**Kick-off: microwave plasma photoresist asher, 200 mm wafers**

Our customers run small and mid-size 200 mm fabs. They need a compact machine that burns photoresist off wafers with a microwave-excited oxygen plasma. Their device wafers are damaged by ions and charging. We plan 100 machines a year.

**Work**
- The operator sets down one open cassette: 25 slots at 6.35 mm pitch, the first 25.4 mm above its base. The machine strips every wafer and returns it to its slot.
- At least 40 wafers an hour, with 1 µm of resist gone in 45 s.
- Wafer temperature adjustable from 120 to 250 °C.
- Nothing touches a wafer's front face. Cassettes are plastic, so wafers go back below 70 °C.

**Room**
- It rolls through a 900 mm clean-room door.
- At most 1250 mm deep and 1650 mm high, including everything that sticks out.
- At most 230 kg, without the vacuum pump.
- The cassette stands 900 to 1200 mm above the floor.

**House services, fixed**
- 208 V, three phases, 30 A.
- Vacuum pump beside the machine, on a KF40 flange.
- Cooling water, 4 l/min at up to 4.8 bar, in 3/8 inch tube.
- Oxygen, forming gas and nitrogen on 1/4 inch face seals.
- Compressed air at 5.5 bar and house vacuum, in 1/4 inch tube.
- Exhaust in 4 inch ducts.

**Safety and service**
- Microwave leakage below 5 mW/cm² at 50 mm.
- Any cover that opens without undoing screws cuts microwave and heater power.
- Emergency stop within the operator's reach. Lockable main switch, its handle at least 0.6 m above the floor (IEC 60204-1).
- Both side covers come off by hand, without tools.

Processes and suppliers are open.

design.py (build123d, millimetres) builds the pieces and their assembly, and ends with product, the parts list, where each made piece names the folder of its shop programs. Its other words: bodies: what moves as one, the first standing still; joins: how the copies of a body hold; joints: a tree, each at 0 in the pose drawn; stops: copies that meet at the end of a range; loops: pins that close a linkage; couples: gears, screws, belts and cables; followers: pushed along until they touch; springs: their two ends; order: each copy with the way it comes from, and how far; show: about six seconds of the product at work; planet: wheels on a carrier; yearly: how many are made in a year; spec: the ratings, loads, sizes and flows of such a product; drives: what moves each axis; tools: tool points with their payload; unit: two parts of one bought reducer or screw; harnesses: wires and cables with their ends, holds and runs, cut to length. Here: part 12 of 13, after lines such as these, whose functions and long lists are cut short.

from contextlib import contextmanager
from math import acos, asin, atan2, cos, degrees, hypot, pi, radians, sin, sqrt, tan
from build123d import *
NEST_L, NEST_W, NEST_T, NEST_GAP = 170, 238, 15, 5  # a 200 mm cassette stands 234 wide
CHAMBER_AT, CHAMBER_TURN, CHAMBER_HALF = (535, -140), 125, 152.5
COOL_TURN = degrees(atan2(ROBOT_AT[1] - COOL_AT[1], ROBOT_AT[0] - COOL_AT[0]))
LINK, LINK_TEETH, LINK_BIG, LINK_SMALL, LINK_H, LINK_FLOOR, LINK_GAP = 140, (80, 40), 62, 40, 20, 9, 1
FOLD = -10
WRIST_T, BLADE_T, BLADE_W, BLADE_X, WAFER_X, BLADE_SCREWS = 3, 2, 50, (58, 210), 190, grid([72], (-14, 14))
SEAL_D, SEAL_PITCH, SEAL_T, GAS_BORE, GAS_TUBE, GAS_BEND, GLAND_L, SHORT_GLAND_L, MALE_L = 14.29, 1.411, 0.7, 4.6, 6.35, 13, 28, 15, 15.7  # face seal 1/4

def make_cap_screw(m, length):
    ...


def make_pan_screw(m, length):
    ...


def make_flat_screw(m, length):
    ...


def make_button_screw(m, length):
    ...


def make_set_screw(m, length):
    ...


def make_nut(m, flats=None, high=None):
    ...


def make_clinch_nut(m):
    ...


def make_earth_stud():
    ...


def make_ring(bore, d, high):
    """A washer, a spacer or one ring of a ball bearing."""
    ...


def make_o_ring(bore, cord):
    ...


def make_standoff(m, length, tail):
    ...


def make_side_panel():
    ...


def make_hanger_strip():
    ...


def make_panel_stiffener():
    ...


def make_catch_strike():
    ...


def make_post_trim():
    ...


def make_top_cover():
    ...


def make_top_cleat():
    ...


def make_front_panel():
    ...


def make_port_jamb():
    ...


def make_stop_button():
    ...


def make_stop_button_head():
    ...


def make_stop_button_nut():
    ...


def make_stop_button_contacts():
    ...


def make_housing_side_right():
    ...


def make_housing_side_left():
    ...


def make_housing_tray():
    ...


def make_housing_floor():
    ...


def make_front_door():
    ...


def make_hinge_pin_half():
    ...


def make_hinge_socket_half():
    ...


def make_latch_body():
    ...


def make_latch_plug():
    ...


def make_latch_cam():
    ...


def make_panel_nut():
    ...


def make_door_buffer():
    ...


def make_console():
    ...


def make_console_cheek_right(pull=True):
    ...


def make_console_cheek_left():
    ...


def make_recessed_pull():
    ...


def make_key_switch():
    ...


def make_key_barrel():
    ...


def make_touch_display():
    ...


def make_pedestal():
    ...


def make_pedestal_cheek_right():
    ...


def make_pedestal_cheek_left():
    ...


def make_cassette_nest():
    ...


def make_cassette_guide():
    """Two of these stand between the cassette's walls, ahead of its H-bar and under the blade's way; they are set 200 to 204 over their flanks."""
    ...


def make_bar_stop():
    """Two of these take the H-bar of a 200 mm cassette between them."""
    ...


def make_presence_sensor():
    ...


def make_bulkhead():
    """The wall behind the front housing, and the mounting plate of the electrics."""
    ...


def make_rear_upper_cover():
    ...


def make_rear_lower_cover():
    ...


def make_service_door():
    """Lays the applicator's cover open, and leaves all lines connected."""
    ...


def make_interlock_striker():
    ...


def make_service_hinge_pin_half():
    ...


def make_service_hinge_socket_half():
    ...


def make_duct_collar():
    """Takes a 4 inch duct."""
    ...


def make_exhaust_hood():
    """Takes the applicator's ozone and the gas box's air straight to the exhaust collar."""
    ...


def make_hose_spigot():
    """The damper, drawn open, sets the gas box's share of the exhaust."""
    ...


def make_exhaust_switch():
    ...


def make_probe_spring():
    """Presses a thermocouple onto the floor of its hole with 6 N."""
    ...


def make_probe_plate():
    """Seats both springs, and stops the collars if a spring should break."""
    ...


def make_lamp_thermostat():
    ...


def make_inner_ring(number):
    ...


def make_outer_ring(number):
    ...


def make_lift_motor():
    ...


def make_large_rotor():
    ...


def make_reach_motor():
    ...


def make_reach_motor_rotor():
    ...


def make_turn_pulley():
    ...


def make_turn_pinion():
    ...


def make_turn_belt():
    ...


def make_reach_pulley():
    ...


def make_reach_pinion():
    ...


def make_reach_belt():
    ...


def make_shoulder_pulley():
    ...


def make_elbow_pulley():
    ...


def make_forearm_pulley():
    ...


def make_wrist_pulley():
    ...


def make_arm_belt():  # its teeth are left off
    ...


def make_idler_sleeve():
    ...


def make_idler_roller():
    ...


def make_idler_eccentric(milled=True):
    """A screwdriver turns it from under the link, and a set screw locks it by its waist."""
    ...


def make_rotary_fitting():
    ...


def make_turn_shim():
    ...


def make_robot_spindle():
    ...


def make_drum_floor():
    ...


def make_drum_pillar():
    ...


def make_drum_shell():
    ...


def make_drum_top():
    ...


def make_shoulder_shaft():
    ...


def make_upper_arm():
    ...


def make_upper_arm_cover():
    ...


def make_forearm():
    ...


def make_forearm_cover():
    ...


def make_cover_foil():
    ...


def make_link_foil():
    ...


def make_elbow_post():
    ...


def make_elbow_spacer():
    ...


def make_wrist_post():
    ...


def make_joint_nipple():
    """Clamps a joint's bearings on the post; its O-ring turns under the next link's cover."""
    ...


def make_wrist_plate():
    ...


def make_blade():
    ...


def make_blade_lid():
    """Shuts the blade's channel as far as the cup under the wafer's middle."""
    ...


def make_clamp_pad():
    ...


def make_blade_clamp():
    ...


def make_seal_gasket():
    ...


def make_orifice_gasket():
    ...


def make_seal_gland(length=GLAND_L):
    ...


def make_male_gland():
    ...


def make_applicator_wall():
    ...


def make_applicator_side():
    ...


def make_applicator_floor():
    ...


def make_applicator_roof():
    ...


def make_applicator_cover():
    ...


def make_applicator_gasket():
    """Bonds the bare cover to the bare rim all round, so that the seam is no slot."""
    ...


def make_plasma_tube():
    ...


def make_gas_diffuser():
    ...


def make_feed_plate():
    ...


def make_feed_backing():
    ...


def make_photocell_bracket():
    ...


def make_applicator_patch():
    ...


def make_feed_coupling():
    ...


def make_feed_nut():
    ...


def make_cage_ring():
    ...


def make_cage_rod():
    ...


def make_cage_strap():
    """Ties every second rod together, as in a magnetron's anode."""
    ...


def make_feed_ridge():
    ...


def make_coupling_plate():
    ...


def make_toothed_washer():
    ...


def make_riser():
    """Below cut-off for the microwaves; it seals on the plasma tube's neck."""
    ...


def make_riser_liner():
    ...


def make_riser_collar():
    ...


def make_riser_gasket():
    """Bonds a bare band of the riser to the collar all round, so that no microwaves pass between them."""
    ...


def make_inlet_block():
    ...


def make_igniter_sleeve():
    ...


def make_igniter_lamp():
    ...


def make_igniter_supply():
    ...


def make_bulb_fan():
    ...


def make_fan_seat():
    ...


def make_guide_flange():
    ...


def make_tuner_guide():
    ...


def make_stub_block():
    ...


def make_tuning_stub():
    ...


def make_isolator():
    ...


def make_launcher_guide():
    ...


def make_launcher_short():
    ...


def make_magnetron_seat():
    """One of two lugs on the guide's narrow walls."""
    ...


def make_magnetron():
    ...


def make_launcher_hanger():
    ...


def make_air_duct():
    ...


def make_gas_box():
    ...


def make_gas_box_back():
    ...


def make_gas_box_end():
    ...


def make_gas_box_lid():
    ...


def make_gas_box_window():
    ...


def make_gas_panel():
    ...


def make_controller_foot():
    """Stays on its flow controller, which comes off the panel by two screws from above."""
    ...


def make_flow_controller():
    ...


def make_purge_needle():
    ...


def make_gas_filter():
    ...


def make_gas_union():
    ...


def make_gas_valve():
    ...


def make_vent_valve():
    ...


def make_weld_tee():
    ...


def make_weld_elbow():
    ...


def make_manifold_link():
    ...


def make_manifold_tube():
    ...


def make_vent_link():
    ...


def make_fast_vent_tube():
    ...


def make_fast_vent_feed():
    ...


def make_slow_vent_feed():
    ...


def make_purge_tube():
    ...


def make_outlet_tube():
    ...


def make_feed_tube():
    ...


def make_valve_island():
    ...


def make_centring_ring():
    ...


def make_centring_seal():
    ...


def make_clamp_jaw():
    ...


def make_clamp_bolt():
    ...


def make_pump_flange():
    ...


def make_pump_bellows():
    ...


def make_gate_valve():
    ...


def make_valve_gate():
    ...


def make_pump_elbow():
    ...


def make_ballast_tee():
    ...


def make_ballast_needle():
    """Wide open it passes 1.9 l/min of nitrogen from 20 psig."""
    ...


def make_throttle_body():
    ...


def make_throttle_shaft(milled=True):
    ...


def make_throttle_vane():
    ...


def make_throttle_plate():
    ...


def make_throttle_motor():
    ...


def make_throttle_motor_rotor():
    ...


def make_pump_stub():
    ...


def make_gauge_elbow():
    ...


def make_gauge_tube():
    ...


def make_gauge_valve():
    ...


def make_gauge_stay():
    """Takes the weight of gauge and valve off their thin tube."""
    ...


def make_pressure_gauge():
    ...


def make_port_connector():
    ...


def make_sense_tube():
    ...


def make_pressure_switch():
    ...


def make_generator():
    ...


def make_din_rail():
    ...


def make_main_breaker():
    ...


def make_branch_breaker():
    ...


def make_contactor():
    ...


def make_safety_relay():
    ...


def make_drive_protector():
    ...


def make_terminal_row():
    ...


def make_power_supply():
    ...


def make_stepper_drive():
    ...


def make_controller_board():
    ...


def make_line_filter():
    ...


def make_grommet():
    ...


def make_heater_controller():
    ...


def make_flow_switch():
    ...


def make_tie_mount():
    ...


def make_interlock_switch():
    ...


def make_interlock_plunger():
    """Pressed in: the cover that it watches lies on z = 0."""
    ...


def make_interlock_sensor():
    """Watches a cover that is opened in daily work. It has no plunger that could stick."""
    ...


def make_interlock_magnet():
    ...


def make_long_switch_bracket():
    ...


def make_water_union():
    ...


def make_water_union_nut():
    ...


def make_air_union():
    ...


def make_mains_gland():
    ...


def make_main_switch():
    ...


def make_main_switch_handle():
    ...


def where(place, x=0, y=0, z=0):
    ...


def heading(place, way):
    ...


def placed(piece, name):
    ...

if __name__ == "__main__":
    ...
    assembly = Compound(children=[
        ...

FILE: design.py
        *placed(make_lift_motor(), "Lift motor"),  # Lift motor
        *placed(make_large_rotor(), "Lift motor rotor"),  # Lift motor rotor
        *placed(make_turn_pinion(), "Turn pinion"),  # Turn pinion
        *placed(make_set_screw(3, 4), "Set screw M3x4"),  # Set screw M3x4
        *placed(make_robot_spindle(), "Robot spindle"),  # Robot spindle
        *placed(make_drum_floor(), "Drum floor"),  # Drum floor
        *placed(make_drum_pillar(), "Drum pillar"),  # Drum pillar
        *placed(make_drum_shell(), "Drum shell"),  # Drum shell
        *placed(make_turn_shim(), "Turn shim"),  # Turn shim
        *placed(make_turn_pulley(), "Turn pulley"),  # Turn pulley
        *placed(make_set_screw(4, 5), "Set screw M4x5"),  # Set screw M4x5
        *placed(make_turn_belt(), "Turn belt"),  # Turn belt
        *placed(make_drum_top(), "Drum top"),  # Drum top
        *placed(make_inner_ring(6802), "Bearing 6802 inner ring"),  # Bearing 6802 inner ring
        *placed(make_outer_ring(6802), "Bearing 6802 outer ring"),  # Bearing 6802 outer ring
        *placed(make_shoulder_shaft(), "Shoulder shaft"),  # Shoulder shaft
        *placed(make_ring(15, 17.5, 1), "Shim ring"),  # Shim ring
        *placed(make_reach_pulley(), "Reach pulley"),  # Reach pulley
        *placed(make_rotary_fitting(), "Rotary fitting"),  # Rotary fitting
        *placed(make_shoulder_pulley(), "Shoulder pulley"),  # Shoulder pulley
        *placed(make_reach_motor(), "Reach motor"),  # Reach motor
        *placed(make_reach_motor_rotor(), "Reach motor rotor"),  # Reach motor rotor
        *placed(make_reach_pinion(), "Reach pinion"),  # Reach pinion
        *placed(make_standoff(3, 44, 4), "Standoff M3x44"),  # Standoff M3x44
        *placed(make_reach_belt(), "Reach belt"),  # Reach belt
        *placed(make_upper_arm(), "Upper arm"),  # Upper arm
        *placed(make_elbow_post(), "Elbow post"),  # Elbow post
        *placed(make_link_foil(), "Link foil"),  # Link foil
        *placed(make_idler_eccentric(), "Idler eccentric"),  # Idler eccentric
        *placed(make_idler_sleeve(), "Idler sleeve"),  # Idler sleeve
        *placed(make_idler_roller(), "Idler roller"),  # Idler roller
        *placed(make_button_screw(3, 12), "Button screw M3x12"),  # Button screw M3x12
        *placed(make_arm_belt(), "Arm belt"),  # Arm belt
        *placed(make_o_ring(3, 1.5), "O-ring 3x1.5"),  # O-ring 3x1.5
        *placed(make_upper_arm_cover(), "Upper arm cover"),  # Upper arm cover
        *placed(make_cover_foil(), "Cover foil"),  # Cover foil
        *placed(make_flat_screw(3, 8), "Flat screw M3x8"),  # Flat screw M3x8
        *placed(make_forearm(), "Forearm"),  # Forearm
        *placed(make_wrist_post(), "Wrist post"),  # Wrist post
        *placed(make_elbow_pulley(), "Elbow pulley"),  # Elbow pulley
        *placed(make_inner_ring(688), "Bearing 688 inner ring"),  # Bearing 688 inner ring
        *placed(make_outer_ring(688), "Bearing 688 outer ring"),  # Bearing 688 outer ring
        *placed(make_elbow_spacer(), "Elbow spacer"),  # Elbow spacer
        *placed(make_forearm_pulley(), "Forearm pulley"),  # Forearm pulley
        *placed(make_joint_nipple(), "Joint nipple"),  # Joint nipple
        *placed(make_wrist_pulley(), "Wrist pulley"),  # Wrist pulley
        *placed(make_forearm_cover(), "Forearm cover"),  # Forearm cover
        *placed(make_wrist_plate(), "Wrist plate"),  # Wrist plate
        *placed(make_blade(), "Blade"),  # Blade
        *placed(make_blade_lid(), "Blade lid"),  # Blade lid
        *placed(make_clamp_pad(), "Clamp pad"),  # Clamp pad
        *placed(make_blade_clamp(), "Blade clamp"),  # Blade clamp
        *placed(make_applicator_wall(), "Applicator wall"),  # Applicator wall
        *placed(make_applicator_side(), "Applicator side"),  # Applicator side
        *placed(make_clinch_nut(3), "Clinch nut M3"),  # Clinch nut M3
        *placed(make_applicator_floor(), "Applicator floor"),  # Applicator floor
        *placed(make_applicator_roof(), "Applicator roof"),  # Applicator roof
        *placed(make_long_switch_bracket(), "Long switch bracket"),  # Long switch bracket
        *placed(make_fan_seat(), "Fan seat"),  # Fan seat
        *placed(make_applicator_patch(), "Applicator patch"),  # Applicator patch
        *placed(make_pan_screw(4, 12), "Pan screw M4x12"),  # Pan screw M4x12
        *placed(make_feed_backing(), "Feed backing"),  # Feed backing
        *placed(make_photocell_bracket(), "Photocell bracket"),
        *placed(make_presence_sensor(), "Plasma photocell"),
        *placed(make_cage_ring(), "Cage ring"),  # Cage ring
        *placed(make_cage_rod(), "Cage rod"),  # Cage rod
        *placed(make_cage_strap(), "Cage strap"),  # Cage strap
        *placed(make_feed_ridge(), "Feed ridge"),  # Feed ridge
        *placed(make_coupling_plate(), "Coupling plate"),  # Coupling plate
        *placed(make_toothed_washer(), "Toothed washer"),  # Toothed washer
        *placed(make_feed_plate(), "Feed plate"),  # Feed plate
        *placed(make_feed_coupling(), "Feed coupling"),  # Feed coupling
        *placed(make_o_ring(6, 1.5), "O-ring 6x1.5"),  # O-ring 6x1.5
        *placed(make_feed_nut(), "Feed nut"),  # Feed nut
        *placed(make_plasma_tube(), "Plasma tube"),  # Plasma tube
        *placed(make_gas_diffuser(), "Gas diffuser"),  # Gas diffuser
        *placed(make_riser_collar(), "Riser collar"),  # Riser collar
        *placed(make_riser_gasket(), "Riser gasket"),  # Riser gasket
        *placed(make_igniter_sleeve(), "Igniter sleeve"),  # Igniter sleeve
        *placed(make_igniter_lamp(), "Igniter lamp"),  # Igniter lamp
        *placed(make_igniter_supply(), "Igniter supply"),  # Igniter supply
        *placed(make_bulb_fan(), "Bulb fan"),  # Bulb fan
        *placed(make_lamp_thermostat(), "Applicator thermostat"),  # Applicator thermostat
        *placed(make_pan_screw(5, 10), "Pan screw M5x10"),  # Pan screw M5x10
        *placed(make_riser(), "Riser"),  # Riser
        *placed(make_o_ring(22, 2.5), "O-ring 22x2.5"),  # O-ring 22x2.5
        *placed(make_riser_liner(), "Riser liner"),  # Riser liner
        *placed(make_o_ring(25, 1.5), "O-ring 25x1.5"),  # O-ring 25x1.5
        *placed(make_inlet_block(), "Inlet block"),  # Inlet block
        *placed(make_tuner_guide(), "Tuner guide"),  # Tuner guide
        *placed(make_stub_block(), "Stub block"),  # Stub block
        *placed(make_guide_flange(), "Guide flange"),  # Guide flange
        *placed(make_isolator(), "Isolator"),  # Isolator
        *placed(make_tuning_stub(), "Tuning stub"),  # Tuning stub
        *placed(make_nut(12), "Nut M12x1"),  # Nut M12x1
        *placed(make_launcher_guide(), "Launcher guide"),  # Launcher guide
        *placed(make_launcher_short(), "Launcher short"),  # Launcher short
        *placed(make_magnetron_seat(), "Magnetron seat"),  # Magnetron seat
        *placed(make_launcher_hanger(), "Launcher hanger"),  # Launcher hanger
        *placed(make_magnetron(), "Magnetron"),  # Magnetron
        *placed(make_applicator_gasket(), "Applicator gasket"),  # Applicator gasket
        *placed(make_applicator_cover(), "Applicator cover"),  # Applicator cover
        *placed(make_port_connector(), "Port connector"),  # Port connector
        *placed(make_seal_gasket(), "Seal gasket"),  # Seal gasket
        *placed(make_sense_tube(), "Sense tube"),  # Sense tube
        *placed(make_seal_gland(), "Seal gland"),  # Seal gland
        *placed(make_pump_flange(), "Pump flange"),  # Pump flange
        *placed(make_pump_bellows(), "Pump bellows"),  # Pump bellows
        *placed(make_o_ring(40, 2.5), "O-ring 40x2.5"),  # O-ring 40x2.5
        *placed(make_centring_ring(), "Centring ring"),  # Centring ring
        *placed(make_centring_seal(), "Centring seal"),  # Centring seal
        *placed(make_gate_valve(), "Gate valve"),  # Gate valve
        *placed(make_valve_gate(), "Valve gate"),  # Valve gate
        *placed(make_clamp_jaw(), "Clamp jaw"),  # Clamp jaw
        *placed(make_clamp_bolt(), "Clamp bolt"),  # Clamp bolt
        *placed(make_pump_elbow(), "Pump elbow"),  # Pump elbow
        *placed(make_ballast_tee(), "Ballast tee"),  # Ballast tee
        *placed(make_throttle_body(), "Throttle body"),  # Throttle body
        *placed(make_throttle_shaft(), "Throttle shaft"),  # Throttle shaft
        *placed(make_o_ring(5.5, 1.5), "O-ring 5.5x1.5"),  # O-ring 5.5x1.5
        *placed(make_throttle_vane(), "Throttle vane"),  # Throttle vane
        *placed(make_standoff(4, 25, 7), "Standoff M4x25"),  # Standoff M4x25
        *placed(make_throttle_plate(), "Throttle plate"),  # Throttle plate
        *placed(make_throttle_motor(), "Throttle motor"),  # Throttle motor
        *placed(make_throttle_motor_rotor(), "Throttle motor rotor"),  # Throttle motor rotor
        *placed(make_cap_screw(2.5, 6), "Cap screw M2.5x6"),  # Cap screw M2.5x6
        *placed(make_pressure_switch(), "Pressure switch"),  # Pressure switch
        *placed(make_gas_box(), "Gas box"),  # Gas box
        *placed(make_clinch_nut(4), "Clinch nut M4"),  # Clinch nut M4
        *placed(make_gas_box_end(), "Gas box end"),  # Gas box end
        *placed(make_gas_box_back(), "Gas box back"),  # Gas box back
        *placed(make_valve_island(), "Valve island"),  # Valve island
        *placed(make_gas_panel(), "Gas panel"),  # Gas panel
        *placed(make_controller_foot(), "Controller foot"),  # Controller foot
        *placed(make_standoff(4, 20, 7), "Standoff M4x20"),  # Standoff M4x20
        *placed(make_flow_controller(), "Oxygen controller"),  # Oxygen controller
        *placed(make_flow_controller(), "Forming gas controller"),  # Forming gas controller
        *placed(make_flow_controller(), "Nitrogen controller"),  # Nitrogen controller
        *placed(make_purge_needle(), "Purge needle"),  # Purge needle
        *placed(make_gas_union(), "Gas union"),  # Gas union
        *placed(make_weld_elbow(), "Weld elbow"),  # Weld elbow
        *placed(make_seal_gland(SHORT_GLAND_L), "Short gland"),  # Short gland
        *placed(make_manifold_link(), "Manifold link"),  # Manifold link
        *placed(make_weld_tee(), "Weld tee"),  # Weld tee
        *placed(make_manifold_tube(), "Manifold tube"),  # Manifold tube
        *placed(make_vent_link(), "Vent link"),  # Vent link
        *placed(make_outlet_tube(), "Outlet tube"),  # Outlet tube
        *placed(make_fast_vent_tube(), "Fast vent tube"),  # Fast vent tube
        *placed(make_vent_valve(), "Vent valve"),  # Vent valve
        *placed(make_fast_vent_feed(), "Fast vent feed"),  # Fast vent feed
        *placed(make_purge_tube(), "Purge tube"),  # Purge tube
        *placed(make_gas_valve(), "Gas valve"),  # Gas valve
        *placed(make_orifice_gasket(), "Orifice gasket"),  # Orifice gasket
        *placed(make_slow_vent_feed(), "Slow vent feed"),  # Slow vent feed
        *placed(make_gas_box_lid(), "Gas box lid"),  # Gas box lid
        *placed(make_cap_screw(4, 35), "Cap screw M4x35"),  # Cap screw M4x35
        *placed(make_gas_filter(), "Gas filter"),  # Gas filter
        *placed(make_feed_tube(), "Feed tube"),  # Feed tube
        *placed(make_male_gland(), "Male gland"),  # Male gland
        *placed(make_gas_box_window(), "Gas box window"),  # Gas box window
        *placed(make_gauge_elbow(), "Gauge elbow"),  # Gauge elbow
        *placed(make_gauge_tube(), "Gauge tube"),  # Gauge tube
        *placed(make_gauge_valve(), "Gauge valve"),  # Gauge valve
        *placed(make_pressure_gauge(), "Pressure gauge"),  # Pressure gauge
        *placed(make_gauge_stay(), "Gauge stay"),  # Gauge stay
        *placed(make_generator(), "Generator"),  # Generator
        *placed(make_heater_controller(), "Heater controller"),  # Heater controller
        *placed(make_flow_switch(), "Flow switch"),  # Flow switch
        *placed(make_tie_mount(), "Tie mount"),  # Tie mount
        *placed(make_interlock_switch(), "Interlock switch"),  # Interlock switch
        *placed(make_interlock_plunger(), "Interlock plunger"),  # Interlock plunger
        *placed(make_bulkhead(), "Bulkhead"),  # Bulkhead
        *placed(make_earth_stud(), "Earth stud"),  # Earth stud
        *placed(make_duct_collar(), "Duct collar"),  # Duct collar
        *placed(make_grommet(), "Grommet"),  # Grommet
        *placed(make_air_duct(), "Air duct"),  # Air duct
        *placed(make_din_rail(), "DIN rail"),  # DIN rail
        *placed(make_main_breaker(), "Main breaker"),  # Main breaker
        *placed(make_contactor(), "Contactor"),  # Contactor
        *placed(make_branch_breaker(), "Branch breaker"),  # Branch breaker
        *placed(make_terminal_row(), "Terminal row"),  # Terminal row

        *placed(make_power_supply(), "Power supply"),  # Power supply
        *placed(make_stepper_drive(), "Stepper drive"),  # Stepper drive
        *placed(make_standoff(3, 12, 5), "Standoff M3x12"),  # Standoff M3x12
        *placed(make_controller_board(), "Controller board"),  # Controller board
        *placed(make_line_filter(), "Line filter"),  # Line filter
        *placed(make_housing_side_right(), "Housing side right"),  # Housing side right
        *placed(make_housing_side_left(), "Housing side left"),  # Housing side left
        *placed(make_hinge_pin_half(), "Hinge pin half"),  # Hinge pin half
        *placed(make_housing_floor(), "Housing floor"),  # Housing floor
        *placed(make_front_door(), "Front door"),  # Front door
        *placed(make_hinge_socket_half(), "Hinge socket half"),  # Hinge socket half
        *placed(make_door_buffer(), "Door buffer"),  # Door buffer
        *placed(make_latch_body(), "Latch body"),  # Latch body
        *placed(make_latch_plug(), "Latch plug"),  # Latch plug
        *placed(make_panel_nut(), "Panel nut"),  # Panel nut
        *placed(make_latch_cam(), "Latch cam"),  # Latch cam
        *placed(make_housing_tray(), "Housing tray"),  # Housing tray
        *placed(make_console(), "Console"),  # Console
        *placed(make_console_cheek_right(), "Console cheek right"),  # Console cheek right
        *placed(make_console_cheek_left(), "Console cheek left"),  # Console cheek left
        *placed(make_recessed_pull(), "Recessed pull"),  # Recessed pull
        *placed(make_key_switch(), "Key switch"),  # Key switch
        *placed(make_key_barrel(), "Key barrel"),  # Key barrel
        *placed(make_touch_display(), "Touch display"),  # Touch display
        *placed(make_pedestal(), "Pedestal"),  # Pedestal
        *placed(make_pedestal_cheek_right(), "Pedestal cheek right"),  # Pedestal cheek right
        *placed(make_pedestal_cheek_left(), "Pedestal cheek left"),  # Pedestal cheek left
        *placed(make_stop_button(), "Stop button"),  # Stop button
        *placed(make_stop_button_head(), "Stop button head"),  # Stop button head
        *placed(make_stop_button_nut(), "Stop button nut"),  # Stop button nut
        *placed(make_stop_button_contacts(), "Stop button contacts"),  # Stop button contacts
        *placed(make_ring(4.3, 12, NEST_GAP), "Nest spacer"),  # Nest spacer
        *placed(make_cassette_nest(), "Cassette nest"),  # Cassette nest
        *placed(make_cassette_guide(), "Cassette guide"),  # Cassette guide
        *placed(make_bar_stop(), "Bar stop"),  # Bar stop
        *placed(make_front_panel(), "Front panel"),  # Front panel
        *placed(make_port_jamb(), "Port jamb"),  # Port jamb
        *placed(make_top_cover(), "Top cover"),  # Top cover
        *placed(make_top_cleat(), "Top cleat"),  # Top cleat
        *placed(make_rear_lower_cover(), "Rear lower cover"),  # Rear lower cover
        *placed(make_mains_gland(), "Mains gland"),  # Mains gland
        *placed(make_main_switch(), "Main switch"),  # Main switch
        *placed(make_main_switch_handle(), "Main switch handle"),  # Main switch handle
        *placed(make_water_union(), "Water union"),  # Water union
        *placed(make_water_union_nut(), "Water union nut"),  # Water union nut
        *placed(make_air_union(), "Air union"),  # Air union
        *placed(make_pump_stub(), "Pump stub"),  # Pump stub
        *placed(make_service_hinge_pin_half(), "Service hinge pin half"),  # Service hinge pin half
        *placed(make_service_door(), "Service door"),  # Service door
        *placed(make_service_hinge_socket_half(), "Service hinge socket half"),  # Service hinge socket half
        *placed(make_interlock_striker(), "Interlock striker"),  # Interlock striker
        *placed(make_post_trim(), "Post trim"),  # Post trim
        *placed(make_rear_upper_cover(), "Rear upper cover"),  # Rear upper cover
        *placed(make_side_panel(), "Side panel"),  # Side panel
        *placed(make_panel_stiffener(), "Panel stiffener"),  # Panel stiffener
        *placed(make_hanger_strip(), "Hanger strip"),  # Hanger strip
        *placed(make_catch_strike(), "Catch strike"),  # Catch strike
        *placed(make_lamp_thermostat(), "Chamber thermostat"),  # Chamber thermostat
        *placed(make_probe_spring(), "Probe spring"),  # Probe spring
        *placed(make_probe_plate(), "Probe plate"),  # Probe plate
        *placed(make_cap_screw(4, 45), "Cap screw M4x45"),  # Cap screw M4x45
        *placed(make_ballast_needle(), "Ballast needle"),  # Ballast needle
        *placed(make_exhaust_hood(), "Exhaust hood"),  # Exhaust hood
        *placed(make_hose_spigot(), "Hose spigot"),  # Hose spigot
        *placed(make_exhaust_switch(), "Exhaust switch"),  # Exhaust switch
        *placed(make_safety_relay(), "Safety relay"),  # Safety relay
        *placed(make_drive_protector(), "Drive protector"),  # Drive protector
        *placed(make_interlock_sensor(), "Interlock sensor"),  # Interlock sensor
        *placed(make_interlock_magnet(), "Interlock magnet"),  # Interlock magnet
    ])


# ======================================================================== Product


def hinge(name, on, moves, place, axis="+z", span=None, **more):
    return {"name": name, "type": "hinge", "on": on, "moves": moves, "at": where(place), "axis": heading(place, axis), **({"range": span} if span else {}), **more}


def slide(name, on, moves, place, axis, span, **more):
    return {**hinge(name, on, moves, place, axis, span, **more), "type": "slide"}


def reach_to(radius):
    """The reach joint's angle that brings the wafer's centre to this radius."""
    return round(degrees(asin((radius - WAFER_X) / (2 * LINK))) - FOLD, 2)


TUCKED, TO_CHAMBER, TO_COOLER, PANEL_AWAY = -21, CHAMBER_TURN, COOL_TURN, 900

product = {
    "name": "Microwave plasma photoresist asher",
    "yearly": 100,
